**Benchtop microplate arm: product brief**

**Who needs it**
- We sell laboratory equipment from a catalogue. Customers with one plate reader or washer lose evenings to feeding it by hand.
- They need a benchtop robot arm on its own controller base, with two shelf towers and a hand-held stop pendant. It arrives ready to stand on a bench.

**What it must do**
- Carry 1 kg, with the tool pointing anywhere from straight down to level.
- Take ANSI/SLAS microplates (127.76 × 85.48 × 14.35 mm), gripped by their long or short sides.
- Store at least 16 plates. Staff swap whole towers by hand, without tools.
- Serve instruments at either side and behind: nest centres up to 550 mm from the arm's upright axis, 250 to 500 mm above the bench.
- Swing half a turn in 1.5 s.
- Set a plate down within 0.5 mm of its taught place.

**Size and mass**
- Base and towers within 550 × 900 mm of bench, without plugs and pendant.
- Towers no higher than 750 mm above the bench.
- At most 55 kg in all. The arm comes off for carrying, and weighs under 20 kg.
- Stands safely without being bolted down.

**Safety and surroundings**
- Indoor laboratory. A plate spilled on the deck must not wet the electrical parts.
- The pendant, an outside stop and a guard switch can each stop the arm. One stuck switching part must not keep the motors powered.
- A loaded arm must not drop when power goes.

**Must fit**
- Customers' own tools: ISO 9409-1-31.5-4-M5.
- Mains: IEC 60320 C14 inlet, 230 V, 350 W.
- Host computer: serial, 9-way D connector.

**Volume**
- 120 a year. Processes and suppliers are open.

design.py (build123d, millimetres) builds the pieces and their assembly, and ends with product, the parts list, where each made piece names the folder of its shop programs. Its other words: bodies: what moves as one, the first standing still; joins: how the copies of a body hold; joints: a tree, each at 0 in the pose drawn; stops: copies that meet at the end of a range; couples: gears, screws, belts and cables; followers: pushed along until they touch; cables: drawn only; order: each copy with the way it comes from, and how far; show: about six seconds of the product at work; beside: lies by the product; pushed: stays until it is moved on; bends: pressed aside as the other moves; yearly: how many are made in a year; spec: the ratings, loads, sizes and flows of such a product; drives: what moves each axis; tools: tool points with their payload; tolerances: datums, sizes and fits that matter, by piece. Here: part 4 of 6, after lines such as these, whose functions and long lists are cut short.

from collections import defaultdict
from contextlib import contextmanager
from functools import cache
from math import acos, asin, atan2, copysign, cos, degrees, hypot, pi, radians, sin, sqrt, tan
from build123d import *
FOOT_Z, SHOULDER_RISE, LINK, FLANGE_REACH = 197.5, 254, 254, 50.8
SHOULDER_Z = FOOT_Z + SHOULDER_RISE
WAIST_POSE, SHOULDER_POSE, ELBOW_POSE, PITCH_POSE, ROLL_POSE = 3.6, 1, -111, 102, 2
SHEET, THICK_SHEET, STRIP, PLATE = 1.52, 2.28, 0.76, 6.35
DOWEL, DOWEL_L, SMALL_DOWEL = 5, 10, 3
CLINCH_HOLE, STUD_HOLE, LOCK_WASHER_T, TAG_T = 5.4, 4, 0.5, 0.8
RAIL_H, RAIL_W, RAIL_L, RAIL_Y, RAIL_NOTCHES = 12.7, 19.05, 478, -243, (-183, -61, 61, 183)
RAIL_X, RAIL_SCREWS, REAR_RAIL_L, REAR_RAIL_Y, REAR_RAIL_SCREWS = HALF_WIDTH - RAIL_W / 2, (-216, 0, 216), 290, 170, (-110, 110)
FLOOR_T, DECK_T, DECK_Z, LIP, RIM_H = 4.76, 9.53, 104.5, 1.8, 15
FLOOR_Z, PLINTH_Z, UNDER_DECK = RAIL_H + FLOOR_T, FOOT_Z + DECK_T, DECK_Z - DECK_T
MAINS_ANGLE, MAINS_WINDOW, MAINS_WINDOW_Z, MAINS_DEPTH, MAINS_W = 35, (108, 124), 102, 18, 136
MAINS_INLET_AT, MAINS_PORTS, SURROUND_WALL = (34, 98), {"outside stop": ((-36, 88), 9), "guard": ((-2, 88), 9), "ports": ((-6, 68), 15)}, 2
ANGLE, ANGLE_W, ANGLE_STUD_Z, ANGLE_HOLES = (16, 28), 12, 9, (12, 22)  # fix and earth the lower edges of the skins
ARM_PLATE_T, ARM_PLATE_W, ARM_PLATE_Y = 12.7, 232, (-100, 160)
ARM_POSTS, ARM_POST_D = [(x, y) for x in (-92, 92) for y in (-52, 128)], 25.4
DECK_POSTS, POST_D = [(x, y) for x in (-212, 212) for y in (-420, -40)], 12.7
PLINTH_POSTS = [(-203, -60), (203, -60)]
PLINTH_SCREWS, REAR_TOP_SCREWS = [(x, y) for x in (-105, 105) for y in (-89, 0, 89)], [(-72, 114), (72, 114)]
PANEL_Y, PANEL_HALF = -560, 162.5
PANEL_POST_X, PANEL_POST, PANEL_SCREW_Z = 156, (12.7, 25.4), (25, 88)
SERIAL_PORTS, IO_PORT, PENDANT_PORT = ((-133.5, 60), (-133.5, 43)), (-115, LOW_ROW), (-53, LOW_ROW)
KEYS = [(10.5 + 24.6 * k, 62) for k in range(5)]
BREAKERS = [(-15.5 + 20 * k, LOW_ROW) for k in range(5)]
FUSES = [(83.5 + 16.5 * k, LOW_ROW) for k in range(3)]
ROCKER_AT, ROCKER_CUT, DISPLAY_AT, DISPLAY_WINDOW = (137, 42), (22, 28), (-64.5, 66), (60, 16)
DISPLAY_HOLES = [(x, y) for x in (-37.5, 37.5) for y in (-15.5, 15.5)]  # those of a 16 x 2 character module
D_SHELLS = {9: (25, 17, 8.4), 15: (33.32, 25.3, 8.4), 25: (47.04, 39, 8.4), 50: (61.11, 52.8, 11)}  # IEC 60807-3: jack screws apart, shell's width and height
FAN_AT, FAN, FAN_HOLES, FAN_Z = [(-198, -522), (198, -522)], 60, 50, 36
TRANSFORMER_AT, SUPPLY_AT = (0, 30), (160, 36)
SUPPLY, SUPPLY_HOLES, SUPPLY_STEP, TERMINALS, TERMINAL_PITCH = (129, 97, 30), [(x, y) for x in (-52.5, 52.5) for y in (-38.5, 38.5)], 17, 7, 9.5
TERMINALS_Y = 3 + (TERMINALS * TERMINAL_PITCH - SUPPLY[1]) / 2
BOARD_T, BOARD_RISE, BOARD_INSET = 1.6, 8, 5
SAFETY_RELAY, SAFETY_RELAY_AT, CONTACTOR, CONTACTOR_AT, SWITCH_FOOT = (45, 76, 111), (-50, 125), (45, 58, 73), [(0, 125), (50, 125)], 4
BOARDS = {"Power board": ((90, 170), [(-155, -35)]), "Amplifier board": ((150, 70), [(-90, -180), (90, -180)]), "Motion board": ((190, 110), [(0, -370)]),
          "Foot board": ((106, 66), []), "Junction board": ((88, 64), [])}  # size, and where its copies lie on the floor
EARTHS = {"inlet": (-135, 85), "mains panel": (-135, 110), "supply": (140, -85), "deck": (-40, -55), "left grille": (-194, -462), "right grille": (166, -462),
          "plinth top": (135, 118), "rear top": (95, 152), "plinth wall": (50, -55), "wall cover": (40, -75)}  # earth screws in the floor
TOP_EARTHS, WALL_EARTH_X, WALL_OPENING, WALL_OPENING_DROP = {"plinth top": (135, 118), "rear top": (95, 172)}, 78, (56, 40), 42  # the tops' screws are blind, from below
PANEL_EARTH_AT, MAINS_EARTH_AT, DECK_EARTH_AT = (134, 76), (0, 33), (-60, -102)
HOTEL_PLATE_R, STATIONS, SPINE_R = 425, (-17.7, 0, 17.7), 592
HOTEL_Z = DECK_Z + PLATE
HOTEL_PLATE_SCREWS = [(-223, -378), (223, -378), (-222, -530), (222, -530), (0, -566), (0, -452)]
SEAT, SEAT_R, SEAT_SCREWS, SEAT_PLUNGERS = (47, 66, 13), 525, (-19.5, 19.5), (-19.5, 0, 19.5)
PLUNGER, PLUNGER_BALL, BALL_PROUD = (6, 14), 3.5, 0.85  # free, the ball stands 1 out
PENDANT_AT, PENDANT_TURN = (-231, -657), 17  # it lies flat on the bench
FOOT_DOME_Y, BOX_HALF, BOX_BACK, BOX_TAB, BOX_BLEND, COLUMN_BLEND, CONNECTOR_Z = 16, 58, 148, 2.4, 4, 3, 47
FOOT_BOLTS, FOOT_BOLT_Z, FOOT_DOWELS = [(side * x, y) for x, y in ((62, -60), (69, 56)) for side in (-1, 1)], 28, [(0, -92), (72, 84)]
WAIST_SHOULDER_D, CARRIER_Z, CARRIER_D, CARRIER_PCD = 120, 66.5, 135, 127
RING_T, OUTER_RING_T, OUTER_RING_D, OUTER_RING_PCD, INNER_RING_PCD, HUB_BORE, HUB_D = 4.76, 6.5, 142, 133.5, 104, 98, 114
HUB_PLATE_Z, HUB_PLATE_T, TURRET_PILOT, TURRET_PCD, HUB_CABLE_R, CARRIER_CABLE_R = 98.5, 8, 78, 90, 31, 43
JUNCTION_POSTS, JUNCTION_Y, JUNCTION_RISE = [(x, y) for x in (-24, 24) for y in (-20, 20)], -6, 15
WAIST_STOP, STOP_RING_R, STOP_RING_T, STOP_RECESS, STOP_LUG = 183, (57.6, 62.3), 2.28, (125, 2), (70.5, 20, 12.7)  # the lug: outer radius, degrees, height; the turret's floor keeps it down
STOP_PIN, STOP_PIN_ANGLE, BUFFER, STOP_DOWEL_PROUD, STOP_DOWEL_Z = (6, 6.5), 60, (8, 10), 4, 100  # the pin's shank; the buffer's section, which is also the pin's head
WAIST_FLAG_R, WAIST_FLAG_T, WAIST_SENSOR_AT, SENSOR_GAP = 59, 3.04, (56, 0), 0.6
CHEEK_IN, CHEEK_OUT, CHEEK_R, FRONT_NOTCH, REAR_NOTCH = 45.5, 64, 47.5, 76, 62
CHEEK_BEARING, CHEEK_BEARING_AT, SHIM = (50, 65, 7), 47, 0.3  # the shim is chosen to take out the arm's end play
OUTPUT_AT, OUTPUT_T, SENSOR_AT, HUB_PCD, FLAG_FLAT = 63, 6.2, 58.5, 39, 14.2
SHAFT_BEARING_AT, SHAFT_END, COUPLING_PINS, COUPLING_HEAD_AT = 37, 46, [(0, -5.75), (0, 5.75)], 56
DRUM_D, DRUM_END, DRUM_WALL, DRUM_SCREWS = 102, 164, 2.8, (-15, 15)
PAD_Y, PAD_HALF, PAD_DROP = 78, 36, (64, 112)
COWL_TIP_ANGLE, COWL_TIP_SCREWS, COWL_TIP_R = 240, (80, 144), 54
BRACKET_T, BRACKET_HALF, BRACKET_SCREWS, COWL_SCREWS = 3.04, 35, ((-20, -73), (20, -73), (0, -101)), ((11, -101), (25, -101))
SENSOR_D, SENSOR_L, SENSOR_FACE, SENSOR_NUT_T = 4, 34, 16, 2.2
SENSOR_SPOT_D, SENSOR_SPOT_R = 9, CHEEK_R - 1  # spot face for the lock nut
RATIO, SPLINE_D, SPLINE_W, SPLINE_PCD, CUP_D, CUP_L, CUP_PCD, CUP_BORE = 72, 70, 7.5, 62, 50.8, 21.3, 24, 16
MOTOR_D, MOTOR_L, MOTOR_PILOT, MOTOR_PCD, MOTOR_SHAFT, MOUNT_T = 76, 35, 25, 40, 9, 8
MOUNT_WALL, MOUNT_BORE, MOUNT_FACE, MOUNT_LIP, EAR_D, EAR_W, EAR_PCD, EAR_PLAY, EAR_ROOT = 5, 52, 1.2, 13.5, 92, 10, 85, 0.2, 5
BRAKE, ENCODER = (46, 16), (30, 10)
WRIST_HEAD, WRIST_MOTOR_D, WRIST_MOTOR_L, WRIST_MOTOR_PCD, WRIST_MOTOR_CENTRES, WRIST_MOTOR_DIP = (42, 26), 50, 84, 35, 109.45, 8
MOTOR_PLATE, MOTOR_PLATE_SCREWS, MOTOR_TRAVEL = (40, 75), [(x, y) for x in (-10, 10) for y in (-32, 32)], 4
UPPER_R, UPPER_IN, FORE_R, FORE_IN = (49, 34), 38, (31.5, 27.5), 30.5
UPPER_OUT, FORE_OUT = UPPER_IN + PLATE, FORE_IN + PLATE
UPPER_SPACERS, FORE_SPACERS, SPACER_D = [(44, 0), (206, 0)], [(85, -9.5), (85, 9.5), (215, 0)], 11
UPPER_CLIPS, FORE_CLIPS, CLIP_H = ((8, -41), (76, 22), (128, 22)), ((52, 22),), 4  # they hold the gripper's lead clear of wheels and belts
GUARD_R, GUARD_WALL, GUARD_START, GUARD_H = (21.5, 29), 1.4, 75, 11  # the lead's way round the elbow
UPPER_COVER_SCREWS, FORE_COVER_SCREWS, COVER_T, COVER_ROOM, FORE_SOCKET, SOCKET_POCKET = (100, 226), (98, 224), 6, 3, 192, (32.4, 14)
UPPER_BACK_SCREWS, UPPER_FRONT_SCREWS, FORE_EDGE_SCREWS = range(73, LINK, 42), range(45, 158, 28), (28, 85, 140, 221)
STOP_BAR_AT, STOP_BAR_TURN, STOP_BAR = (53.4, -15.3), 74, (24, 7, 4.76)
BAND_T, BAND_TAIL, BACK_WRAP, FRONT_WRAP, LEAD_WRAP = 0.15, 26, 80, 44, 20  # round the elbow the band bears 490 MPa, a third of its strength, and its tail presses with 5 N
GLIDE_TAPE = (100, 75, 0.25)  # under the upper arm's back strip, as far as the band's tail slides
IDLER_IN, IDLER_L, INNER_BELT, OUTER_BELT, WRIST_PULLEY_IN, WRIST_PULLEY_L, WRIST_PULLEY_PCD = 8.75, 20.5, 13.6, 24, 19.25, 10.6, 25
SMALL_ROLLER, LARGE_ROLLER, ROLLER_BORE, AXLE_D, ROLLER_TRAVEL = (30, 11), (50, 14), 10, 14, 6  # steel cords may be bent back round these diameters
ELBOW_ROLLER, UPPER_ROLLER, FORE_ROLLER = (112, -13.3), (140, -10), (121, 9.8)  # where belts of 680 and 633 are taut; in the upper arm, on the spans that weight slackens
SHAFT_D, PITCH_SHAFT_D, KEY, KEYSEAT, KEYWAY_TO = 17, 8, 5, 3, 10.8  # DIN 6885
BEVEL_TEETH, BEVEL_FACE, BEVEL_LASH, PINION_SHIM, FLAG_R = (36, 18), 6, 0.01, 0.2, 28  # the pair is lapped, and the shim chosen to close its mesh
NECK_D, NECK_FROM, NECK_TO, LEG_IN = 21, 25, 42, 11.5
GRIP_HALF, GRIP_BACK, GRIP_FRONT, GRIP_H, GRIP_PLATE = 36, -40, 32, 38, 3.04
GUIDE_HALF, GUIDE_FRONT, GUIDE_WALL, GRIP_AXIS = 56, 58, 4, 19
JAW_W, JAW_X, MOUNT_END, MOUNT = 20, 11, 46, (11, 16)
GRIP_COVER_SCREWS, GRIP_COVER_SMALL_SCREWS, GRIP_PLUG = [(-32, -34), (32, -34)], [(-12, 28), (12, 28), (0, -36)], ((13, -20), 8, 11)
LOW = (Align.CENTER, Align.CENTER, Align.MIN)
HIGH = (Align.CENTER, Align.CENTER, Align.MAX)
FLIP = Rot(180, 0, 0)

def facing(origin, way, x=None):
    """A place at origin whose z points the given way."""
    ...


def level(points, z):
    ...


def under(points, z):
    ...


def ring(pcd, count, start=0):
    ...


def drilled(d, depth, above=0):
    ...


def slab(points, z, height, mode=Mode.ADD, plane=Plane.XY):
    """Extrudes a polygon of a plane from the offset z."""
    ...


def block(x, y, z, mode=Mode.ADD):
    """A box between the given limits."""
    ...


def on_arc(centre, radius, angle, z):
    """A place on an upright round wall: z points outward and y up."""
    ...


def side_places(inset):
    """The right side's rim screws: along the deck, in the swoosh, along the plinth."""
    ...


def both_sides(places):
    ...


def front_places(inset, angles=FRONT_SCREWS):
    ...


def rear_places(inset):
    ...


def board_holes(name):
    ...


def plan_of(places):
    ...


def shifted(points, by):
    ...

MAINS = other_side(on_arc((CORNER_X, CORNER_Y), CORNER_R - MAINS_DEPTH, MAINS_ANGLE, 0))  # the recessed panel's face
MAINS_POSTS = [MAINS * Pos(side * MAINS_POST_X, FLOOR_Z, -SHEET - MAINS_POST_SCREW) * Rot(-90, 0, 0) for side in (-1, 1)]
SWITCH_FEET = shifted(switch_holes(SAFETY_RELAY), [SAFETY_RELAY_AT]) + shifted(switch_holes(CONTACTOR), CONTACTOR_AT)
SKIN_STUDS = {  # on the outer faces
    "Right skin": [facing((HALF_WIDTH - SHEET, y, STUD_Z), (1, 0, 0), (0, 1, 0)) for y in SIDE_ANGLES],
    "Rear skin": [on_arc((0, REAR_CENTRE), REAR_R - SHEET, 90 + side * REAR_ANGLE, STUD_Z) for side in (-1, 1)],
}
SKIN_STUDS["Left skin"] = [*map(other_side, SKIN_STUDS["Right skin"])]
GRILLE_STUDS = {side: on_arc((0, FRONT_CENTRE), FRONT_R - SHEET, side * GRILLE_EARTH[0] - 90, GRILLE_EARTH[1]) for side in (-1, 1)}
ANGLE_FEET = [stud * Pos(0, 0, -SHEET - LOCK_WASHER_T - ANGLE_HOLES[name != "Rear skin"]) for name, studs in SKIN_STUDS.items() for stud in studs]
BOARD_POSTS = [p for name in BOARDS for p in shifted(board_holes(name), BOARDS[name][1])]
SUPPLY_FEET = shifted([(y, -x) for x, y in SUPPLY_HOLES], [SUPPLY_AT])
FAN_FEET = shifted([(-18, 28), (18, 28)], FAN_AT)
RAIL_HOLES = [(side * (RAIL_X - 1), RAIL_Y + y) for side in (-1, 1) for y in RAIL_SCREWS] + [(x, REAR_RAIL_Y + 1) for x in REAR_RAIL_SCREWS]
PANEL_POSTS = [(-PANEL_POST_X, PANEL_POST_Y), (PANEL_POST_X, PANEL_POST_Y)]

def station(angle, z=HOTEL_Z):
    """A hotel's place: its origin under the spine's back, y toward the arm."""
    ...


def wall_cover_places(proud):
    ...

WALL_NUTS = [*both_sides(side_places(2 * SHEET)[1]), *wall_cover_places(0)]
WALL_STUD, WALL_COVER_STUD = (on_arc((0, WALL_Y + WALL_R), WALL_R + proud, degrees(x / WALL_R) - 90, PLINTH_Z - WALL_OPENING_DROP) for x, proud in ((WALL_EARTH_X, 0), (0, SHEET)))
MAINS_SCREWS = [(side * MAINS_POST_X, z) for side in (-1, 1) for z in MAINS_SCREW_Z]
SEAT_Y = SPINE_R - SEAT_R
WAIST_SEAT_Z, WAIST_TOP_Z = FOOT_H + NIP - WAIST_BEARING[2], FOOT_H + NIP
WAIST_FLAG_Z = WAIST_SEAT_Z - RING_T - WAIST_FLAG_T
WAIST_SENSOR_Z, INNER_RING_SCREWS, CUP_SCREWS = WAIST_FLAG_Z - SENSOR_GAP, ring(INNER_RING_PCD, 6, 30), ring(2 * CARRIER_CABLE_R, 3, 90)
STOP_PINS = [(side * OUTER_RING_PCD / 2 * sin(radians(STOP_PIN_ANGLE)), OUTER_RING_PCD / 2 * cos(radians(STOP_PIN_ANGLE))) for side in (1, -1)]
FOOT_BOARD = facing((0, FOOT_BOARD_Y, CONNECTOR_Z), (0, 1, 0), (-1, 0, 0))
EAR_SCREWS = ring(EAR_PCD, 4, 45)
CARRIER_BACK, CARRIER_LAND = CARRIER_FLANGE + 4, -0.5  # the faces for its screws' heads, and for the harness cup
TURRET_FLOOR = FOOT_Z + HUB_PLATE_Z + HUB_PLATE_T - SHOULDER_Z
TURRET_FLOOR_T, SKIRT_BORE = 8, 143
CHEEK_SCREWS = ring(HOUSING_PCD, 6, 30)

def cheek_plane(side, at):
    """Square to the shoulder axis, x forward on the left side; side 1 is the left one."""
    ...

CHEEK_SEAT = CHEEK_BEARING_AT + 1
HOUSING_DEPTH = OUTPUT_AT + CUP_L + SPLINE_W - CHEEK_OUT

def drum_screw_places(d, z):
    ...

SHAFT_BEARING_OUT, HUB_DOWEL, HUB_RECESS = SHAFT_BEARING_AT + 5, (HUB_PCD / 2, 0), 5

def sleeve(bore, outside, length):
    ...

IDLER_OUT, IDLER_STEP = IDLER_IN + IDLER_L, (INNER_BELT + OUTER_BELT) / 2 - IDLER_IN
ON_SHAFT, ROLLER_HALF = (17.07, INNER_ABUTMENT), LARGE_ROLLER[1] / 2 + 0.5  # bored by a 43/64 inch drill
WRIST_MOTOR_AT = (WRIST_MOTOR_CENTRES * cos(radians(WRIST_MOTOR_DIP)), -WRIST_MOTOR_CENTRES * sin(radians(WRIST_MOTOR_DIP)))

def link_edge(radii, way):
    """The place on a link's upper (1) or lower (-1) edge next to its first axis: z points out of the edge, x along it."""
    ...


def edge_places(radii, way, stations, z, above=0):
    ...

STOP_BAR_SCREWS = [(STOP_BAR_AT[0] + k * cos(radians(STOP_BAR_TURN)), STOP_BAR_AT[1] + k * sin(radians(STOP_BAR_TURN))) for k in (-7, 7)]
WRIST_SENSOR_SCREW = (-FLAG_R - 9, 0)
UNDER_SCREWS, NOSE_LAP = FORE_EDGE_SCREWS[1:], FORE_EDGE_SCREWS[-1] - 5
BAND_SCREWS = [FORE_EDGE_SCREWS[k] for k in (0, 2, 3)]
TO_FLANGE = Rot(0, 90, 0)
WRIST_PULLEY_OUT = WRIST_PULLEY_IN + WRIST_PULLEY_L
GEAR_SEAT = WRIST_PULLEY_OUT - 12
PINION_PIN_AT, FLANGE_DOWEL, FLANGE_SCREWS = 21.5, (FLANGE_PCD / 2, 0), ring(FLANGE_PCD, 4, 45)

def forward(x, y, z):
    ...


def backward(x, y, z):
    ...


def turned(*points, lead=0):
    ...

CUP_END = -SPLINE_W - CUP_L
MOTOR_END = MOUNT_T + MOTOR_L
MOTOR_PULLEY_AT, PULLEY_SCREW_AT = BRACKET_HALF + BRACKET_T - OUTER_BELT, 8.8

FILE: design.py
def make_rocker():
    """Snaps into its cut-out on two springy barbs."""
    width, high = ROCKER_CUT[0] - 0.2, ROCKER_CUT[1] - 0.2
    with BuildPart() as switch:
        Box(width + 3, high + 4, 2, align=LOW)
        Box(width, high, 20, align=HIGH)
        slab([(-10, 2), (10, 2), (10, 7), (0, 4), (-10, 3)], -8.5, 17, plane=Plane.YZ)
        for side in (-1, 1):
            slab([(side * high / 2, -SHEET), (side * (high / 2 + 0.6), -SHEET), (side * high / 2, -9)], -5, 10, plane=Plane.YZ)
            block((-5, 5), (side * (high / 2 - 2), side * (high / 2 - 0.9)), (-13, 0), Mode.SUBTRACT)
    return switch.part


def make_display():
    """The front of its board lies on z = 0."""
    with BuildPart() as module:
        Box(80, 36, BOARD_T, align=HIGH)
        Box(68, 24, 8.3, align=LOW)
        with Locations(*DISPLAY_HOLES):
            drilled(3.2, BOARD_T)
    return module.part


def make_mains_inlet():
    """IEC 60320 C14 inlet with fuse drawer, voltage selector and filter; its flange is behind the panel."""
    with BuildPart() as inlet:
        block((-15, 15), (-38, 38), (-4, 0))
        block((-14, 14), (-29, 29), (-48, 4))
        slab([(-12, -26), (12, -26), (12, -14), (7, -9), (-7, -9), (-12, -14)], -12, 16, Mode.SUBTRACT)
        block((-11, 11), (-2, 26), (4, 5.5))
        for x, y in ((-7, -19), (7, -19), (0, -15)):
            block((x - 1, x + 1), (y - 2, y + 2), (-12, 1))
        with GridLocations(0, 68, 1, 2):
            drilled(3, 4)
    return inlet.part


def make_fan():
    with BuildPart() as fan:
        with BuildSketch():
            RectangleRounded(FAN, FAN, 4)
            Circle(FAN / 2 - 2, mode=Mode.SUBTRACT)
            Circle(12)
            with GridLocations(FAN_HOLES, FAN_HOLES, 2, 2):
                Circle(2.2, mode=Mode.SUBTRACT)
        extrude(amount=15)
        with PolarLocations(0, 4):
            with Locations((20, 0, 1)):
                Box(18, 3, 2)
        with PolarLocations(19, 7):
            with Locations((0, 0, 8.5)):
                Box(16, 13, 1, rotation=(40, 0, 0))
    return fan.part


def make_transformer():
    return turned((6.6, 0), (104, 0), (112, 8), (112, 50), (104, 58), (24, 58), (24, 30), (6.6, 30))


def make_power_supply():
    """A vented case, with its screw terminals at +x."""
    length, width, height = SUPPLY
    edge, row = length / 2 - SUPPLY_STEP, lambda count: [TERMINALS_Y + (k - (count - 1) / 2) * TERMINAL_PITCH for k in range(count)]
    with BuildPart() as supply:
        block((-length / 2, edge), (-width / 2, width / 2), (0, height))
        Box(length, width, 1.5, align=LOW)
        with Locations((edge + SUPPLY_STEP / 2 - 1, TERMINALS_Y)):
            Box(SUPPLY_STEP - 2, TERMINALS * TERMINAL_PITCH + 1.5, height - 13, align=LOW)
        with Locations(*[(edge + SUPPLY_STEP / 2 - 1, y) for y in row(TERMINALS + 1)]):
            Box(SUPPLY_STEP - 2, 1.5, height - 5, align=LOW)
        with Locations(*[(edge + SUPPLY_STEP / 2, y, height - 13) for y in row(TERMINALS)]):
            Cylinder(0.35 * TERMINAL_PITCH, 2.5, align=LOW)
            with Locations((0, 0, 2.5)):
                Box(0.6 * TERMINAL_PITCH, 1, 1.6, mode=Mode.SUBTRACT)
        with Locations((edge + SUPPLY_STEP / 2 - 1, TERMINALS_Y, height - 5)):
            Box(SUPPLY_STEP - 2, TERMINALS * TERMINAL_PITCH + 1.5, 1, align=LOW)  # covers the terminals
        with Locations(facing((edge, width / 2 - 5, height / 2), (1, 0, 0))):
            Cylinder(2.5, 4, align=LOW)  # trims the output
        with Locations((-SUPPLY_STEP / 2, 0, height)):
            with GridLocations(8, 8, 12, 10):
                Cylinder(2.5, 2, mode=Mode.SUBTRACT)
        with Locations(*under(SUPPLY_HOLES, 0)):
            drilled(3, 2)
    return supply.part


def make_ball_plunger():
    d, length = PLUNGER
    return turned((0, -length), (d, -length), (d, 0), (PLUNGER_BALL, 0), (PLUNGER_BALL, -PLUNGER_BALL - 1), (0, -PLUNGER_BALL - 1))


def make_plunger_ball():
    with BuildPart() as ball:
        with Locations((0, 0, BALL_PROUD - PLUNGER_BALL / 2)):
            Sphere(PLUNGER_BALL / 2)
    return ball.part


def ribbed_bush(bore, hole, length):
    """A rubber bush whose two ribs grip its hole."""
    ribs = [corner for z in (1 - length, -3) for corner in ((hole, z), (hole + 0.5, z + 1.2), (hole, z + 1.5))]
    return turned((bore, -length), (hole, -length), *ribs, (hole, 0), (hole + 2, 0), (hole + 2, 1), (bore, 1))


def make_lead_bush():
    return ribbed_bush(3.6, 6.5, 8)


def make_blanking_plug():
    _, hole, head = GRIP_PLUG
    return turned((0, -5), (hole, -5), (hole, -2.4), (hole + 0.4, -1.4), (hole, -1.1), (hole, 0), (head, 0), (head, 0.5), (0.6 * head, 1.2), (0, 1.2))


def make_cable_clip():
    """Its cable runs along x."""
    with BuildPart() as clip:
        Box(12, 12, 1, align=LOW)
        Box(6, 7, CLIP_H + 3.4, align=LOW)
        with Locations(facing((3, 0, CLIP_H), (1, 0, 0))):
            drilled(4.2, 6)
    return clip.part


def make_glide_tape():
    length, width, thickness = GLIDE_TAPE
    with BuildPart() as tape:
        block((-length, 0), (-width / 2, width / 2), (-thickness, 0))
    return tape.part


def make_earth_stud():
    return turned((0, 0), (4, 0), (4, 10), (0, 10))


def make_toothed_washer():
    return sleeve(4.3, 8, LOCK_WASHER_T)


def make_earth_tag():
    with BuildPart() as tag:
        add(sleeve(4.3, 8, TAG_T))
        block((3, 16), (-2, 2), (0, TAG_T))
    return tag.part


# ================================================================ where everything goes, in the order of assembly
PLACES, BODIES, JOINS, ORDER = defaultdict(list), defaultdict(list, base=[]), [], [[]]
UP, DOWN = (0, 0, 1), (0, 0, -1)


def heading(place, way):
    return [round(v, 6) for v in (Location((0, 0, 0), place.orientation) * Pos(*way)).position]


def stand(name, body, place):
    """Gives a copy its place and its body, and returns its name."""
    PLACES[name].append(place)
    BODIES[body].append(copy := f"{name}-{len(PLACES[name])}")
    return copy


def bring(copies, place, way=UP, travel=40):
    ORDER[-1].append({"put": copies, "from": heading(place, way), "travel": travel})


def put(name, body, *places, way=UP, travel=40):
    """Fits copies of a piece, each from that way in its own coordinates; those that come from one side share a step."""
    steps = defaultdict(list)
    copies = [stand(name, body, place) for place in places]
    for copy, place in zip(copies, places):
        steps[tuple(round(v, 4) + 0 for v in heading(place, way))].append((copy, place))
    for step in steps.values():
        bring([copy for copy, _ in step], step[0][1], way, travel)
    return copies[0] if len(copies) == 1 else copies


def screws(kind, d, length, body, *places, sunk=0):
    """Every screw in the moving arm, and every set screw, is set with thread-locking compound."""
    return put(f"{kind} screw M{d}x{length}", body, *places, travel=length + sunk + 2)


def unit(place, *parts, way=UP, travel=60):
    """Fits the parts (name, body, place in the unit) of something that is sold as one."""
    copies = [stand(name, body, place * at) for name, body, at in parts]
    bring(copies, place, way, travel)
    return copies


def bearing(name, place, outer_body, inner_body, way=UP, travel=12):
    return unit(place, (f"{name} bearing outer ring", outer_body, Location()), (f"{name} bearing inner ring", inner_body, Location()), way=way, travel=travel)


def belt(name, body, place):
    ORDER[-1].append({"put": [copy := stand(name, body, place)], "in_place": "wound"})
    return copy


def join(a, b, how="press"):
    JOINS.append([a, b, how])


@contextmanager
def group(name, place=Location(), way=UP, travel=100):
    """Builds something aside, and then fits it as a whole."""
    ORDER.append([])
    yield
    steps = ORDER.pop()
    steps[0] = {"put": steps[0]["put"]}
    ORDER[-1].append({"group": name, "steps": steps})
    bring(["@" + name], place, way, travel)


def on(frame, places):
    return [frame * place for place in places]


def z_at(z):
    return Pos(0, 0, z)


HERE = Location()
FOOT = z_at(FOOT_Z)
WAIST = FOOT * Rot(0, 0, WAIST_POSE)
TURRET = z_at(SHOULDER_Z) * Rot(0, 0, WAIST_POSE)
SHOULDER = TURRET * Location(cheek_plane(1, 0))
UPPER = SHOULDER * Rot(0, 0, SHOULDER_POSE)
ELBOW = UPPER * Pos(LINK, 0, 0)
FORE = ELBOW * Rot(0, 0, ELBOW_POSE)
WRIST = FORE * Pos(LINK, 0, 0) * Rot(0, 0, PITCH_POSE)
ROLL = WRIST * TO_FLANGE * Rot(0, 0, ROLL_POSE)
GRIP = ROLL * z_at(FLANGE_REACH)
WRIST_MOTOR_AXIS = SHOULDER * Pos(-WRIST_MOTOR_AT[0], WRIST_MOTOR_AT[1]) * Rot(0, 0, WRIST_MOTOR_DIP)
SIDES = {"pitch": HERE, "roll": FLIP}  # the left train turns the wrist, the right one the flange
PANEL = facing((0, PANEL_Y, 0), (0, -1, 0), (1, 0, 0))
EARTH_STUDS = {"front panel": PANEL * Pos(*PANEL_EARTH_AT) * Rot(0, 180, 0), "mains panel": MAINS * Pos(*MAINS_EARTH_AT) * Rot(0, 180, 0),
               "left grille": GRILLE_STUDS[-1] * FLIP, "right grille": GRILLE_STUDS[1] * Rot(0, 180, 0), "plinth wall": WALL_STUD * Rot(0, 180, 0), "wall cover": WALL_COVER_STUD * FLIP}
TOP_EARTH_SCREWS = dict(zip(TOP_EARTHS, under(TOP_EARTHS.values(), FOOT_Z)))
SUPPLY_PLACE = Pos(*SUPPLY_AT, FLOOR_Z) * Rot(0, 0, -90)
DECK_EARTH = Pos(*DECK_EARTH_AT, DECK_Z) * Rot(0, 0, 90)
PENDANT_PLACE = Pos(*PENDANT_AT, 0) * Rot(0, 0, PENDANT_TURN)
FAN_PLACES = [facing((x, y, FLOOR_Z), (-1, 0, 0), (0, -1, 0)) for x, y in FAN_AT]


def d_socket(name, place, body="base"):
    put(name, body, place * z_at(-SHEET), way=DOWN, travel=15)
    put("Jack screw", body, *[place * Pos(side * D_SHELLS[int(name.split()[1])][0] / 2, 0) for side in (-1, 1)], travel=8)


def bushed(name, places, wall):
    put(name, "base", *places)
    put("Panel nut", "base", *[place * z_at(-wall) * FLIP for place in places], travel=36)


def earth_screw(*places):
    """An earth lead's tag, on a toothed washer that bites the metal."""
    put("Toothed washer", "base", *places)
    put("Earth tag", "base", *[place * z_at(LOCK_WASHER_T) for place in places])
    screws("Button", 4, 6, "base", *[place * z_at(LOCK_WASHER_T + TAG_T) for place in places])


def earth_stud(panel, place, thickness=SHEET):
    join(put("Earth stud", "base", place, way=DOWN, travel=12), panel)
    for name, z in (("Toothed washer", 0), ("Earth tag", LOCK_WASHER_T), ("Nut M4", LOCK_WASHER_T + TAG_T)):
        put(name, "base", place * z_at(thickness + z), travel=12)


def fit_skin(name, way):
    """A skin with its angles, each on a clinched stud and a toothed washer that bites through to the metal."""
    with group(name.lower(), way=way, travel=50):
        skin = put(name, "base", HERE)
        for stud in SKIN_STUDS[name]:
            inward = stud * Rot(0, 180, 0)
            join(put("Earth stud", "base", inward, way=DOWN, travel=12), skin)
            put("Toothed washer", "base", inward * z_at(SHEET), travel=12)
            put("Skin angle", "base", stud * Pos(0, -ANGLE_STUD_Z, -SHEET - LOCK_WASHER_T) * Rot(0, -90, 0), way=(-1, 0, 0), travel=12)
            put("Nut M4", "base", inward * z_at(SHEET + LOCK_WASHER_T + THICK_SHEET), travel=12)

def build_base():
    put("Floor", "base", z_at(RAIL_H))
    put("Bench rail", "base", *[Pos(side * RAIL_X, RAIL_Y) * Rot(0, 0, side * 90) for side in (-1, 1)], way=DOWN)
    put("Rear rail", "base", Pos(0, REAR_RAIL_Y), way=DOWN)
    screws("Cap", 5, 16, "base", *level(RAIL_HOLES, FLOOR_Z))
    for name, points, d, length in (("Arm post", ARM_POSTS, 8, 20), ("Deck post", DECK_POSTS, 5, 16)):
        put(name, "base", *level(points, FLOOR_Z))
        screws("Cap", d, length, "base", *under(points, RAIL_H))
    put("Transformer", "base", Pos(*TRANSFORMER_AT, FLOOR_Z))
    screws("Cap", 6, 45, "base", Pos(*TRANSFORMER_AT, FLOOR_Z + 30))
    put("Lock nut M6", "base", Pos(*TRANSFORMER_AT, RAIL_H) * FLIP, travel=12)
    put("Power supply", "base", SUPPLY_PLACE)
    feet = under(SUPPLY_FEET, RAIL_H)  # its screws may enter it by 2 at most
    put("Large washer", "base", *feet, travel=5)
    put("Spring washer", "base", *[foot * z_at(1) for foot in feet], travel=5)
    screws("Button", 3, 8, "base", *[foot * z_at(1.8) for foot in feet])
    earth_screw(*level(EARTHS.values(), FLOOR_Z))
    put("Safety relay", "base", Pos(*SAFETY_RELAY_AT, FLOOR_Z))
    put("Contactor", "base", *level(CONTACTOR_AT, FLOOR_Z))
    screws("Button", 4, 8, "base", *level(SWITCH_FEET, FLOOR_Z + SWITCH_FOOT))
    put("Board standoff", "base", *level(BOARD_POSTS, FLOOR_Z), travel=8)
    for name in ("Power board", "Amplifier board", "Motion board"):
        put(name, "base", *level(BOARDS[name][1], FLOOR_Z + BOARD_RISE))
    screws("Button", 3, 6, "base", *level(BOARD_POSTS, FLOOR_Z + BOARD_RISE + BOARD_T))
    for k, place in enumerate(FAN_PLACES, 1):
        with group(f"fan {k}"):
            put("Fan bracket", "base", place)
            hub = place * facing((0, FAN_Z, 0), (1, 0, 0), (0, 0, -1))
            corners = on(hub, level(ring(FAN_HOLES * sqrt(2), 4, 45), 0))
            put("Fan", "base", hub)
            screws("Button", 4, 25, "base", *[corner * z_at(15) for corner in corners])
            put("Lock nut M4", "base", *[corner * z_at(-SHEET) * FLIP for corner in corners], travel=10)
    screws("Button", 4, 6, "base", *level(FAN_FEET, FLOOR_Z + SHEET))
    put("Mains post", "base", *MAINS_POSTS)
    screws("Button", 4, 14, "base", *under(plan_of(MAINS_POSTS), RAIL_H))
    with group("mains panel", MAINS):
        panel = put("Mains panel", "base", MAINS)
        earth_stud(panel, EARTH_STUDS["mains panel"])
        join(put("Mains surround", "base", MAINS * Pos(0, MAINS_WINDOW_Z)), panel, "glue")
        for point, ways in MAINS_PORTS.values():
            d_socket(f"Socket {ways} way", MAINS * Pos(*point))
        put("Mains inlet", "base", MAINS * Pos(*MAINS_INLET_AT, -SHEET), way=DOWN)
        screws("Button", 3, 6, "base", *[MAINS * Pos(*MAINS_INLET_AT) * Pos(0, y) for y in (-34, 34)])
    screws("Button", 4, 10, "base", *on(MAINS, level(MAINS_SCREWS, 0)))
    put("Panel post", "base", *level(PANEL_POSTS, FLOOR_Z))
    screws("Button", 4, 14, "base", *under(PANEL_POSTS, RAIL_H))
    with group("front panel", PANEL):
        panel = put("Front panel", "base", PANEL)
        earth_stud(panel, EARTH_STUDS["front panel"])
        posts = on(PANEL, level(shifted(DISPLAY_HOLES, [DISPLAY_AT]), 0))
        for copy in put("Display standoff", "base", *[p * FLIP for p in posts], way=DOWN):
            join(copy, panel)
        put("Display", "base", PANEL * Pos(*DISPLAY_AT, -10), way=DOWN)
        screws("Button", 3, 6, "base", *[p * z_at(-10 - BOARD_T) * FLIP for p in posts])
        for name, point in (*[("Socket 9 way", p) for p in SERIAL_PORTS], ("Socket 50 way", IO_PORT), ("Socket 25 way", PENDANT_PORT)):
            d_socket(name, PANEL * Pos(*point))
        for name, points in (("Green key", KEYS), ("Breaker", BREAKERS), ("Fuse holder", FUSES)):
            bushed(name, on(PANEL, level(points, 0)), SHEET)
        join(put("Rocker", "base", PANEL * Pos(*ROCKER_AT)), panel, "snap")
    screws("Button", 4, 10, "base", *on(PANEL, level([(x, z) for x, _ in PANEL_POSTS for z in PANEL_SCREW_Z], 0)))
    with group("deck"):
        deck = put("Deck", "base", HERE)
        put("Plinth post", "base", *level(PLINTH_POSTS, DECK_Z))
        screws("Cap", 5, 20, "base", *under(PLINTH_POSTS, UNDER_DECK))
        earth_screw(DECK_EARTH)
    screws("Countersunk", 5, 20, "base", *level(DECK_POSTS, DECK_Z))
    screws("Countersunk", 4, 20, "base", *level(PANEL_POSTS, DECK_Z))
    plate = put("Arm plate", "base", z_at(FOOT_Z - ARM_PLATE_T))
    screws("Countersunk", 8, 30, "base", *level(ARM_POSTS, FOOT_Z))
    for copy in put("Foot dowel", "base", *level(FOOT_DOWELS, FOOT_Z - 9)):
        join(copy, plate)
    join(put("Wall seal", "base", HERE, travel=20), deck, "glue")
    with group("plinth wall"):
        wall = put("Plinth wall", "base", HERE)
        for copy in put("Clinch nut", "base", *[place * z_at(-THICK_SHEET) * FLIP for place in WALL_NUTS], travel=5):
            join(copy, wall)
        earth_stud(wall, EARTH_STUDS["plinth wall"], THICK_SHEET)
    for name, place in TOP_EARTH_SCREWS.items():
        with group(name):
            put(name.capitalize(), "base", HERE)
            earth_screw(place)
    screws("Button", 4, 20, "base", *level(PLINTH_SCREWS, PLINTH_Z))
    screws("Countersunk", 5, 20, "base", *level(PLINTH_POSTS, PLINTH_Z))
    with group("wall cover", way=(0, -1, 0), travel=40):
        earth_stud(put("Wall cover", "base", HERE), EARTH_STUDS["wall cover"])
    screws("Button", 4, 6, "base", *wall_cover_places(SHEET))
    for name in ("left grille", "right grille"):
        with group(name, way=(0, -1, 0), travel=50):
            earth_stud(put(name.capitalize(), "base", HERE), EARTH_STUDS[name])
    for name, way in (("Left skin", (-1, 0.3, 0)), ("Right skin", (1, 0.3, 0)), ("Rear skin", (0, 1, 0))):
        fit_skin(name, way)
    screws("Button", 4, 8, "base", *under(plan_of(ANGLE_FEET), RAIL_H))
    for name, way in (("Left trim", (-1, 0.3, 0)), ("Right trim", (1, 0.3, 0)), ("Rear rim", (0, 1, 0)), ("Front rim", (0, -1, 0))):
        put(name, "base", HERE, way=way)
    screws("Button", 4, 10, "base", *both_sides(sum(side_places(0), [])), *front_places(0), *rear_places(0))
    for loop in ("outside stop", "guard"):
        port = MAINS * Pos(*MAINS_PORTS[loop][0], 4.8)
        put("Loop plug", "base", port)
        screws("Button", 3, 4, "base", *on(port, level([(side * D_SHELLS[9][0] / 2, 0) for side in (-1, 1)], 1)))
    put("Hotel plate", "base", z_at(DECK_Z))
    screws("Countersunk", 4, 14, "base", *level(HOTEL_PLATE_SCREWS, HOTEL_Z))
    for k, angle in enumerate(STATIONS, 1):
        place = station(angle) * Pos(0, SEAT_Y)
        with group(f"seat {k}"):
            put("Hotel seat", "base", place)
            for y in SEAT_PLUNGERS:
                unit(place * facing((SEAT[0] / 2, y, SEAT[2] / 2), (1, 0, 0)), ("Ball plunger", "base", HERE), ("Plunger ball", "base", HERE), travel=PLUNGER[1] + 2)
        screws("Cap", 4, 12, "base", *on(place, level([(0, y) for y in SEAT_SCREWS], SEAT[2] - 7)))


def fit_flexspline(place, body):
    copy = put("Flexspline", body, place)
    screws("Cap", 3, 10, body, *on(place, level(ring(CUP_PCD, 8), CUP_END + 4)))
    return copy


def fit_spline(place, body):
    """The circular spline, on a housing whose spline face is at place. It slips over the flexspline's teeth while the cup is still round."""
    put("Circular spline", body, place, way=DOWN)
    screws("Cap", 3, 12, body, *on(place, under(ring(SPLINE_PCD, 12), -SPLINE_W)))


def fit_motor(joint, place, body, kind):
    """Motor, flange and wave generator go into the meshed splines as one, with the brake lifted by 24 V and the rotor turning slowly."""
    rotor, braked = f"{joint} rotor", kind != "Waist"
    tail = MOTOR_END + BRAKE[1] * braked
    parts = [(f"{kind} motor stator", body, HERE), (f"{kind} motor rotor", rotor, HERE), (f"{kind} motor encoder", body, z_at(tail)), (f"{kind} motor code wheel", rotor, z_at(tail))]
    with group(f"{joint} motor", place):
        put("Motor flange", body, place)
        MOTORS[joint] = unit(place, *parts, *[(f"{kind} motor brake", body, z_at(MOTOR_END)), (f"{kind} motor brake disc", rotor, z_at(MOTOR_END))] * braked)[:2]
        screws("Countersunk", 4, 12, body, *on(place, under(ring(MOTOR_PCD, 4, 45), MOUNT_FACE)))
        put("Motor key", rotor, place * Pos(MOTOR_SHAFT / 2 - 1.7, 0, -0.5), way=(1, 0, 0), travel=3)
        GENERATORS[joint] = put("Wave generator", rotor, place, way=DOWN)
        put("Large washer", rotor, place * z_at(-SPLINE_W) * FLIP)
        put("Spring washer", rotor, place * z_at(-SPLINE_W - 1) * FLIP)
        screws("Cap", 3, 8, rotor, place * z_at(-SPLINE_W - 1.8) * FLIP)
    screws("Cap", 3, 8, body, *on(place, level(EAR_SCREWS, MOUNT_T)))


MOTORS, GENERATORS, CUPS, WHEELS, BELTS, STOP = {}, {}, {}, {}, {}, {}
WAIST_DRIVE = FOOT * z_at(HUB_PLATE_Z + CUP_END) * FLIP
HUB_TOP = HUB_PLATE_Z + HUB_PLATE_T + 3
ON_ARM = {"Foot board": FOOT * FOOT_BOARD * z_at(BOARD_RISE), "Junction board": WAIST * Pos(0, JUNCTION_Y, HUB_TOP + JUNCTION_RISE)}


def fit_board(name, body, pillar, rise):
    holes = on(ON_ARM[name], level(board_holes(name), 0))
    put(pillar, body, *[hole * z_at(-rise) for hole in holes], travel=8)
    put(name, body, ON_ARM[name])
    screws("Button", 3, 6, body, *[hole * z_at(BOARD_T) for hole in holes])


def fit_waist_stop(hub):
    top = FOOT * z_at(WAIST_TOP_Z + OUTER_RING_T)
    with group("outer clamp ring"):
        clamp = put("Outer clamp ring", "base", FOOT * z_at(WAIST_TOP_Z))
        pins = put("Stop pin", "base", *on(top, level(STOP_PINS, 0)), travel=10)
    screws("Countersunk", 3, 12, "base", *on(top, level(ring(OUTER_RING_PCD, 6), 0)))
    with group("stop ring"):
        guide = put("Stop ring", "stop ring", top * z_at(-STOP_RECESS[1]))
        STOP["lug"] = put("Stop lug", "stop ring", top * z_at(STOP_RING_T - STOP_RECESS[1]))
        join(STOP["lug"], guide, "solder")
    STOP["dowel"] = put("Stop dowel", "turret", WAIST * backward(0, DOWEL_L - HUB_D / 2 - STOP_DOWEL_PROUD, STOP_DOWEL_Z), travel=12)
    join(STOP["dowel"], hub)
    STOP["buffers"] = [put("Stop buffer", "base", top * z_at(BUFFER[1] / 2) * Rot(0, 0, 90 - way * STOP_PIN_ANGLE) * side, way=(0, 0, way)) for way, side in ((1, HERE), (-1, FLIP))]
    for stop_pin, buffer in zip(pins, STOP["buffers"]):
        join(stop_pin, clamp)
        join(buffer, stop_pin, "glue")


def build_waist():
    with group("foot"):
        put("Foot", "base", FOOT)
        with group("waist hub"):
            hub = put("Waist hub", "turret", WAIST)
            join(put("Harness drum", "turret", WAIST, way=DOWN), hub, "glue")
            bearing("Waist", FOOT * z_at(WAIST_SEAT_Z), "base", "turret", way=DOWN)
            put("Inner clamp ring", "turret", WAIST * z_at(WAIST_SEAT_Z) * FLIP * Rot(0, 0, 30))
            screws("Button", 3, 10, "turret", *on(WAIST, under(INNER_RING_SCREWS[3:], WAIST_SEAT_Z - RING_T)))
            put("Waist flag", "turret", WAIST * z_at(WAIST_FLAG_Z), way=DOWN)
            screws("Countersunk", 3, 12, "turret", *on(WAIST, under(INNER_RING_SCREWS[:3], WAIST_FLAG_Z)))
            CUPS["waist"] = fit_flexspline(WAIST_DRIVE * Rot(0, 0, -WAIST_POSE), "turret")
        fit_waist_stop(hub)
        with group("waist carrier", way=DOWN):
            put("Waist carrier", "base", WAIST_DRIVE)
            fit_spline(WAIST_DRIVE, "base")
            put("Harness cup", "base", FOOT)
            put("Long tapping screw", "base", *on(WAIST_DRIVE, level(CUP_SCREWS, MOUNT_WALL)), travel=15)
            put("Home sensor", "base", FOOT * Pos(*WAIST_SENSOR_AT, WAIST_SENSOR_Z) * FLIP)
            put("Sensor nut", "base", WAIST_DRIVE * Pos(*WAIST_SENSOR_AT, CARRIER_BACK))
        screws("Cap", 4, 10, "base", *on(WAIST_DRIVE, level(ring(CARRIER_PCD, 6, 30), CARRIER_BACK)))
        fit_motor("waist", WAIST_DRIVE, "base", "Waist")
        fit_board("Foot board", "base", "Board standoff", BOARD_RISE)
    screws("Cap", 8, 40, "base", *on(FOOT, level(FOOT_BOLTS, FOOT_BOLT_Z)))
    put("Connector cover", "base", z_at(PLINTH_Z), travel=90)
    screws("Button", 4, 20, "base", *level(REAR_TOP_SCREWS, PLINTH_Z + BOX_TAB))
    put("Turret", "turret", TURRET)
    screws("Cap", 4, 16, "turret", *on(TURRET, level(ring(TURRET_PCD, 6, 30), TURRET_FLOOR + TURRET_FLOOR_T)))
    fit_board("Junction board", "turret", "Long standoff", JUNCTION_RISE)


def fit_idler(name, body, shaft, shaft_body, place, way):
    """A pulley on two bearings with a sleeve between them, slid along its shaft."""
    with group(body, place, way):
        flange = put("Belt flange", body, place * z_at(-STRIP))
        pulley = put(name, body, place)
        join(pulley, flange, "stake")
        first = bearing("6803", place, body, shaft_body, way=DOWN)
        put("Idler sleeve", shaft_body, place * z_at(5))
        second = bearing("6803", place * z_at(IDLER_L - 5), body, shaft_body)
        if name == "Shoulder wheel":
            screws("Cap", 3, 5, body, place * Pos(-FLAG_R, 0, IDLER_L))
    for outer, inner in (first, second):
        join(outer, pulley)
        join(inner, shaft)
    WHEELS[body] = pulley


def build_wrist():
    neck = WRIST * TO_FLANGE
    wrist = put("Wrist block", "wrist", WRIST)
    # The flange is pressed into the front bearing while an anvil reaches its inner ring through the neck; the rear bearing follows, under a sleeve that bears on both rings.
    front = bearing("688", neck * z_at(NECK_TO - 5), "wrist", "flange")
    flange = put("Tool flange", "flange", ROLL)
    rear = bearing("688", neck * z_at(NECK_FROM), "wrist", "flange", DOWN, 20)
    for outer, inner in (front, rear):
        join(outer, wrist)
        join(inner, flange)
    put("Pinion shim", "flange", ROLL * z_at(NECK_FROM - PINION_SHIM), way=DOWN, travel=14)
    WHEELS["pinion"] = put("Bevel pinion", "flange", ROLL, way=DOWN, travel=20)
    cross_pin = put("Pinion pin", "flange", ROLL * forward(0, -7, PINION_PIN_AT), travel=16)
    join(cross_pin, flange)
    join(cross_pin, WHEELS["pinion"])
    shaft = put("Pitch shaft", "wrist", WRIST, way=DOWN, travel=80)
    join(shaft, wrist)
    WHEELS["wrist"] = put("Wrist pulley", "wrist", WRIST * z_at(WRIST_PULLEY_IN))
    screws("Countersunk", 3, 16, "wrist", *on(WRIST, level(ring(WRIST_PULLEY_PCD, 3), WRIST_PULLEY_OUT)))
    wheel = WRIST * FLIP * Rot(0, 0, 180 / BEVEL_TEETH[0] - ROLL_POSE / 2)
    with group("roll wheel", wheel):
        WHEELS["gear"] = put("Bevel gear", "roll wheel", wheel)
        first = bearing("688", wheel * z_at(GEAR_SEAT), "roll wheel", "wrist")
        WHEELS["roll wheel"] = put("Wrist pulley", "roll wheel", wheel * z_at(WRIST_PULLEY_IN))
        screws("Countersunk", 3, 16, "roll wheel", *on(wheel, level(ring(WRIST_PULLEY_PCD, 3), WRIST_PULLEY_OUT)))
        put("Wrist sleeve", "wrist", wheel * z_at(GEAR_SEAT + 5))
        second = bearing("688", wheel * z_at(WRIST_PULLEY_OUT - 5), "roll wheel", "wrist")
    for outer, inner in (first, second):
        join(outer, WHEELS["roll wheel"])
        join(inner, shaft)
    put("Wrist sleeve", "wrist", *[WRIST * side * z_at(WRIST_PULLEY_OUT) for side in SIDES.values()])
    return shaft


def fit_clips(plate, body, places):
    for place in places:
        join(put("Cable clip", body, place, travel=10), plate, "glue")


def fit_forearm_plate(side):
    """A forearm plate with its socket, tension roller and the pitch shaft's bearing."""
    face = FORE * side * z_at(FORE_IN)
    plate = put("Forearm plate", "forearm", face)
    d_socket("Socket 9 way", face * Pos(FORE_SOCKET, 0, PLATE), "forearm")
    stud = FORE * Pos(*FORE_ROLLER) * side * z_at(FORE_IN)
    put("Tension roller", "forearm", stud, way=DOWN, travel=12)
    put("Thin nut M5", "forearm", stud * z_at(PLATE), travel=6)
    if side is FLIP:
        fit_clips(plate, "forearm", on(FORE, level(FORE_CLIPS, -FORE_IN)))
        join(put("Lead guard", "forearm", FORE * z_at(-FORE_IN) * Rot(0, 0, GUARD_START), travel=15), plate, "glue")
    outer, inner = bearing("688", face * Pos(LINK, 0, PLATE - 5), "forearm", "wrist")
    join(outer, plate)
    return inner


def fit_upper_plate(side):
    """An upper arm plate with its tension roller, home sensor and the bearings of both shafts; returns their inner rings."""
    face, stud = UPPER * side * z_at(UPPER_IN), UPPER * Pos(*UPPER_ROLLER) * side
    plate = put("Upper plate", "upper arm", face)
    put("Short roller post", "upper arm", stud * z_at(UPPER_IN) * FLIP)
    screws("Button", 5, 14, "upper arm", stud * z_at(UPPER_OUT))
    put("Tension roller", "upper arm", stud * z_at(INNER_BELT + SMALL_ROLLER[1] / 2 + 1), way=DOWN, travel=12)
    sensor = face * Pos(*WRIST_SENSOR_SCREW) * FLIP
    put("Wrist home sensor", "upper arm", sensor)
    screws("Button", 3, 8, "upper arm", sensor * z_at(2.7))
    if side is FLIP:
        fit_clips(plate, "upper arm", on(UPPER, level(UPPER_CLIPS, -UPPER_IN)))
    rings = [bearing("6803", UPPER * side * z_at(SHAFT_BEARING_AT), "upper arm", "elbow shaft"), bearing("6803", face * Pos(LINK, 0, PLATE - 5), "upper arm", "forearm")]
    for outer, _ in rings:
        join(outer, plate)
    return [inner for _, inner in rings]


def build_links():
    """Both links are stacked on the left upper plate, wheel by wheel with their belts, and closed by the right plates."""
    key_x, axle = SHAFT_D / 2 - KEYSEAT, UPPER * Pos(*ELBOW_ROLLER)
    stack = lambda name, body, place, way=DOWN: put(name, body, place, way=way, travel=90)
    key = lambda name, body, place: put(name, body, place * Pos(key_x, 0), way=(1, 0, 0), travel=8)
    left = fit_upper_plate(HERE)
    put("Upper spacer", "upper arm", *on(UPPER, level(UPPER_SPACERS, -UPPER_IN)), way=DOWN)
    screws("Countersunk", 5, 16, "upper arm", *on(UPPER, level(UPPER_SPACERS, UPPER_OUT)))
    put("Roller axle", "upper arm", axle, way=DOWN)
    screws("Button", 5, 14, "upper arm", axle * z_at(UPPER_OUT))
    shafts = shoulder_shaft, elbow_shaft = put("Shoulder shaft", "elbow shaft", UPPER, way=DOWN), put("Elbow shaft", "forearm", FORE, way=DOWN)
    stack("Shoulder sleeve", "elbow shaft", UPPER * z_at(IDLER_OUT))
    stack("Outer elbow sleeve", "forearm", FORE * z_at(FORE_OUT))
    key("Plate key", "forearm", FORE * z_at(FORE_IN + PLATE / 2))
    with group("left forearm plate", FORE, DOWN):
        pitch_rings = [fit_forearm_plate(HERE)]
        put("Forearm spacer", "forearm", *on(FORE, level(FORE_SPACERS, -FORE_IN)), way=DOWN)
        screws("Countersunk", 5, 16, "forearm", *on(FORE, level(FORE_SPACERS, FORE_OUT)))
    stack("Inner elbow sleeve", "forearm", FORE * z_at(IDLER_OUT))
    with group("wrist", FORE, DOWN):
        pitch_shaft = build_wrist()

    def fit_train(train, way):
        place, z = SIDES[train] * z_at(IDLER_IN), 1 if train == "pitch" else -1
        fit_idler("Elbow idler", f"{train} idler", elbow_shaft, "forearm", FORE * place, way)
        fit_idler("Shoulder wheel", f"{train} wheel at the shoulder", shoulder_shaft, "elbow shaft", UPPER * place, way)
        runs = (("forearm", "forearm", FORE, OUTER_BELT), ("motor", "turret", SHOULDER, OUTER_BELT), ("upper", "upper arm", UPPER, INNER_BELT))
        for run, body, frame, at in runs[::z]:  # from the left plate toward the open side, so that no belt has to pass behind another
            BELTS[f"{train} {run}"] = belt(f"{run.capitalize()} belt", body, frame * z_at(z * at))

    fit_train("pitch", DOWN)
    for body, frame, pulley, way in (("elbow shaft", UPPER, UPPER * FLIP, UP), ("forearm", FORE, FORE, DOWN)):
        key("Pulley key", body, frame)
        WHEELS[body] = stack("Elbow pulley", body, pulley, way)
    stack("Elbow roller", "upper arm", axle)
    BELTS["elbow"] = belt("Elbow belt", "upper arm", UPPER)
    fit_train("roll", UP)
    stack("Roller sleeve", "upper arm", axle * FLIP * z_at(ROLLER_HALF), UP)
    stack("Shoulder sleeve", "elbow shaft", UPPER * FLIP * z_at(IDLER_OUT), UP)
    stack("Inner elbow sleeve", "forearm", FORE * FLIP * z_at(IDLER_OUT), UP)
    key("Plate key", "forearm", FORE * z_at(-FORE_IN - PLATE / 2))
    with group("right forearm plate", FORE, DOWN):
        pitch_rings.append(fit_forearm_plate(FLIP))
    screws("Countersunk", 5, 16, "forearm", *on(FORE, under(FORE_SPACERS, -FORE_OUT)))
    for inner in pitch_rings:
        join(inner, pitch_shaft)
    screws("Button", 5, 8, "wrist", *[WRIST * side * z_at(FORE_OUT) for side in SIDES.values()])
    stack("Outer elbow sleeve", "forearm", FORE * FLIP * z_at(FORE_OUT), UP)
    with group("right upper plate", UPPER, DOWN):
        right = fit_upper_plate(FLIP)
    for inner, shaft in zip(left + right, 2 * shafts):
        join(inner, shaft)
    screws("Countersunk", 5, 16, "upper arm", *on(UPPER, under(UPPER_SPACERS, -UPPER_OUT)))
    screws("Button", 5, 14, "upper arm", axle * FLIP * z_at(UPPER_OUT))
    for body, place in (*[("forearm", FORE * side * z_at(UPPER_OUT)) for side in SIDES.values()], ("elbow shaft", UPPER * FLIP * z_at(SHAFT_BEARING_OUT))):
        put("End washer", body, place)
        screws("Countersunk", 4, 10, body, place * z_at(2.8))


def fit_strip(name, body, way, stations, thickness=STRIP):
    """Closes a link's back (1) or front (-1)."""
    frame, radii, inside = (FORE, FORE_R, FORE_IN) if body == "forearm" else (UPPER, UPPER_R, UPPER_IN)
    if name == "Upper back strip":
        with group("back strip", frame, (-0.5, 1, 0), 60):
            strip = put(name, body, frame)
            join(put("Glide tape", body, frame * link_edge(radii, way) * Pos(LINK - 1, 0), way=DOWN, travel=10), strip, "glue")
    elif way > 0 or body == "upper arm":
        put(name, body, frame * (HERE if way > 0 else FLIP), way=(-0.5, 1, 0), travel=60)
    else:
        put(name, body, frame, way=(1, 0, 0), travel=LINK)
        screws("Button", 2.5, 6, body, *[frame * p for side in (-1, 1) for p in edge_places(radii, 1, stations[-1:], side * (inside + PLATE / 2), thickness + BAND_T)])
    screws("Button", 2.5, 6, body, *[frame * p for side in (-1, 1) for p in edge_places(radii, way, stations, side * (inside + PLATE / 2), thickness)])

def build_shoulder():
    with group("links", UPPER, (1, 0.3, 0), 220):
        build_links()
        fit_strip("Forearm band", "forearm", 1, BAND_SCREWS[:-1], BAND_T)
        fit_strip("Forearm under strip", "forearm", -1, UNDER_SCREWS)
        fit_strip("Upper front strip", "upper arm", -1, UPPER_FRONT_SCREWS[:-1])
        ORDER[-1].append({"put": [stand("Crook cover", "upper arm", UPPER * FLIP)], "path": [heading(UPPER, move) for move in ((-3, -3, 0), (-120, -45, 0))]})
        screws("Button", 2.5, 6, "upper arm", *[UPPER * p for side in (-1, 1) for p in edge_places(UPPER_R, -1, UPPER_FRONT_SCREWS[-1:], side * (UPPER_IN + PLATE / 2), STRIP + SHEET)])
        build_gripper()
    for side, name in zip(SIDES.values(), ("Left hub", "Right hub")):
        # Each hub takes its bearing on the bench; a sleeve round the hub's flange then presses the outer ring into the cheek.
        with group(name.lower(), UPPER * side, travel=40):
            hub = put(name, "upper arm", UPPER * side)
            join(put("Dowel", "upper arm", UPPER * side * Pos(*HUB_DOWEL, UPPER_OUT - DOWEL_L / 2), way=DOWN, travel=12), hub)
            if side is HERE:
                put("Shim ring", "upper arm", UPPER * z_at(CHEEK_SEAT + CHEEK_BEARING[2]), way=DOWN, travel=20)
            outer, inner = bearing("Cheek", SHOULDER * side * z_at(CHEEK_SEAT), "turret", "upper arm", DOWN, 25)
        join(inner, hub)
        join(outer, "Turret-1")
        screws("Cap", 4, 12, "upper arm", *on(UPPER * side, level(ring(HUB_PCD, 4, 45), UPPER_OUT + 6)))
    with group("elbow coupling", UPPER, travel=40):
        coupling = put("Elbow coupling", "elbow shaft", UPPER)
        for dowel in put("Coupling dowel", "elbow shaft", *on(UPPER, level(COUPLING_PINS, SHAFT_END - DOWEL_L / 2)), way=DOWN, travel=15):
            join(dowel, coupling)
    screws("Cap", 6, 20, "elbow shaft", UPPER * z_at(COUPLING_HEAD_AT))
    for joint, side, body, motor in (("elbow", HERE, "elbow shaft", "Elbow"), ("shoulder", FLIP, "upper arm", "Arm")):
        spline = z_at(OUTPUT_AT - CUP_END)
        place = SHOULDER * side * spline * Rot(0, 0, 180)
        CUPS[joint] = fit_flexspline(UPPER * side * spline * Rot(0, 0, 22.5), body)
        put("O-ring", "turret", SHOULDER * side * z_at(CHEEK_OUT - 0.575))
        with group(f"{joint} housing", place):
            put("Drive housing", "turret", place)
            fit_spline(place, "turret")
        screws("Cap", 4, 14, "turret", *on(place, level(CHEEK_SCREWS, 6 - HOUSING_DEPTH)))
        fit_motor(joint, place, "turret", motor)
        put("Home sensor", "turret", SHOULDER * side * facing((-SENSOR_FACE, 0, SENSOR_AT), (-1, 0, 0)))
        put("Sensor nut", "turret", SHOULDER * side * facing((-SENSOR_SPOT_R, 0, SENSOR_AT), (-1, 0, 0)), travel=10)
    for hand, side in (("Left", HERE), ("Right", FLIP)):
        drum = SHOULDER * side * Rot(0, 0, 180)
        put(f"{hand} drum", "turret", drum, travel=125)
        screws("Button", 3, 8, "turret", *on(drum, drum_screw_places(DRUM_D, CHEEK_OUT + 3)))
    with group("motor bracket", TURRET, (0, 1, 0)):
        bracket = put("Motor bracket", "turret", TURRET)
        for side in SIDES.values():
            for copy in put("Clinch nut", "turret", *on(WRIST_MOTOR_AXIS * side, under(MOTOR_PLATE_SCREWS, BRACKET_HALF - BRACKET_T)), travel=5):
                join(copy, bracket)
    screws("Cap", 5, 14, "turret", *[TURRET * facing((x, PAD_Y + BRACKET_T, z), (0, 1, 0)) for x, z in BRACKET_SCREWS])
    for train, side in SIDES.items():
        plate = WRIST_MOTOR_AXIS * side * z_at(BRACKET_HALF)
        place = plate * z_at(BRACKET_T)
        with group(f"{train} motor", place):
            put("Motor plate", "turret", plate)
            MOTORS[train] = unit(place, ("Wrist motor case", "turret", HERE), ("Wrist motor shaft", f"{train} motor", HERE), ("Wrist motor brake", "turret", z_at(WRIST_MOTOR_L)),
                                 ("Wrist motor encoder", "turret", z_at(WRIST_MOTOR_L + BRAKE[1])))[:2]
            screws("Countersunk", 3, 8, "turret", *on(plate, under(ring(WRIST_MOTOR_PCD, 4, 45), 0)))
            WHEELS[f"{train} motor"] = put("Motor pulley", f"{train} motor", place * z_at(-MOTOR_PULLEY_AT), way=DOWN, travel=25)
            put("Set screw", f"{train} motor", place * forward(0, 6.5, PULLEY_SCREW_AT - MOTOR_PULLEY_AT), travel=6)
        put("Washer M4", "turret", *on(place, level(MOTOR_PLATE_SCREWS, 0)), travel=10)
        screws("Cap", 4, 10, "turret", *on(place, level(MOTOR_PLATE_SCREWS, 0.8)))


COWL_PLACE = SHOULDER * Rot(0, 180, 0)


def fit_covers():
    fit_strip("Upper back strip", "upper arm", 1, UPPER_BACK_SCREWS)
    bar = UPPER * Pos(*STOP_BAR_AT, UPPER_OUT) * Rot(0, 0, STOP_BAR_TURN)
    put("Stop bar", "upper arm", bar)
    screws("Button", 3, 10, "upper arm", *on(UPPER, level(STOP_BAR_SCREWS, UPPER_OUT + STOP_BAR[2])))
    for name, frame, body, outside, stations in (("upper cover", UPPER, "upper arm", UPPER_OUT, UPPER_COVER_SCREWS), ("forearm cover", FORE, "forearm", FORE_OUT, FORE_COVER_SCREWS)):
        put(f"Left {name}", body, frame * z_at(outside))
        put(f"Right {name}", body, frame * z_at(-outside), way=DOWN)
        screws("Button", 3, 8, body, *[frame * side * Pos(s, 0, outside + COVER_T - 3) for side in SIDES.values() for s in stations])
    put("Gripper plug", "forearm", LEAD_PLUG)
    screws("Button", 3, 6, "forearm", *on(LEAD_PLUG, level([(side * D_SHELLS[9][0] / 2, 0) for side in (-1, 1)], 3)))
    for hand, way in (("Left", DOWN), ("Right", UP)):
        put(f"{hand} cowl", "turret", COWL_PLACE, way=way, travel=170)
        screws("Cap", 3, 6, "turret", *[COWL_PLACE * facing((PAD_Y + BRACKET_T + 3.2, h, way[2] * z), (1, 0, 0)) for z, h in COWL_SCREWS])
        put("Tapping screw", "turret", *[COWL_PLACE * on_arc((0, 0), COWL_TIP_R, COWL_TIP_ANGLE, way[2] * z) for z in COWL_TIP_SCREWS], travel=12)


GRIP_SHAFT = GRIP * forward(0, GRIP_FRONT, GRIP_AXIS)
LEAD_PLUG = FORE * FLIP * Pos(FORE_SOCKET, 0, FORE_OUT + 4.8)
JAWS = {"right jaw": GRIP * z_at(GRIP_AXIS) * Pos(JAW_X, 0), "left jaw": GRIP * z_at(GRIP_AXIS) * Rot(0, 180, 0) * Pos(JAW_X, 0)}
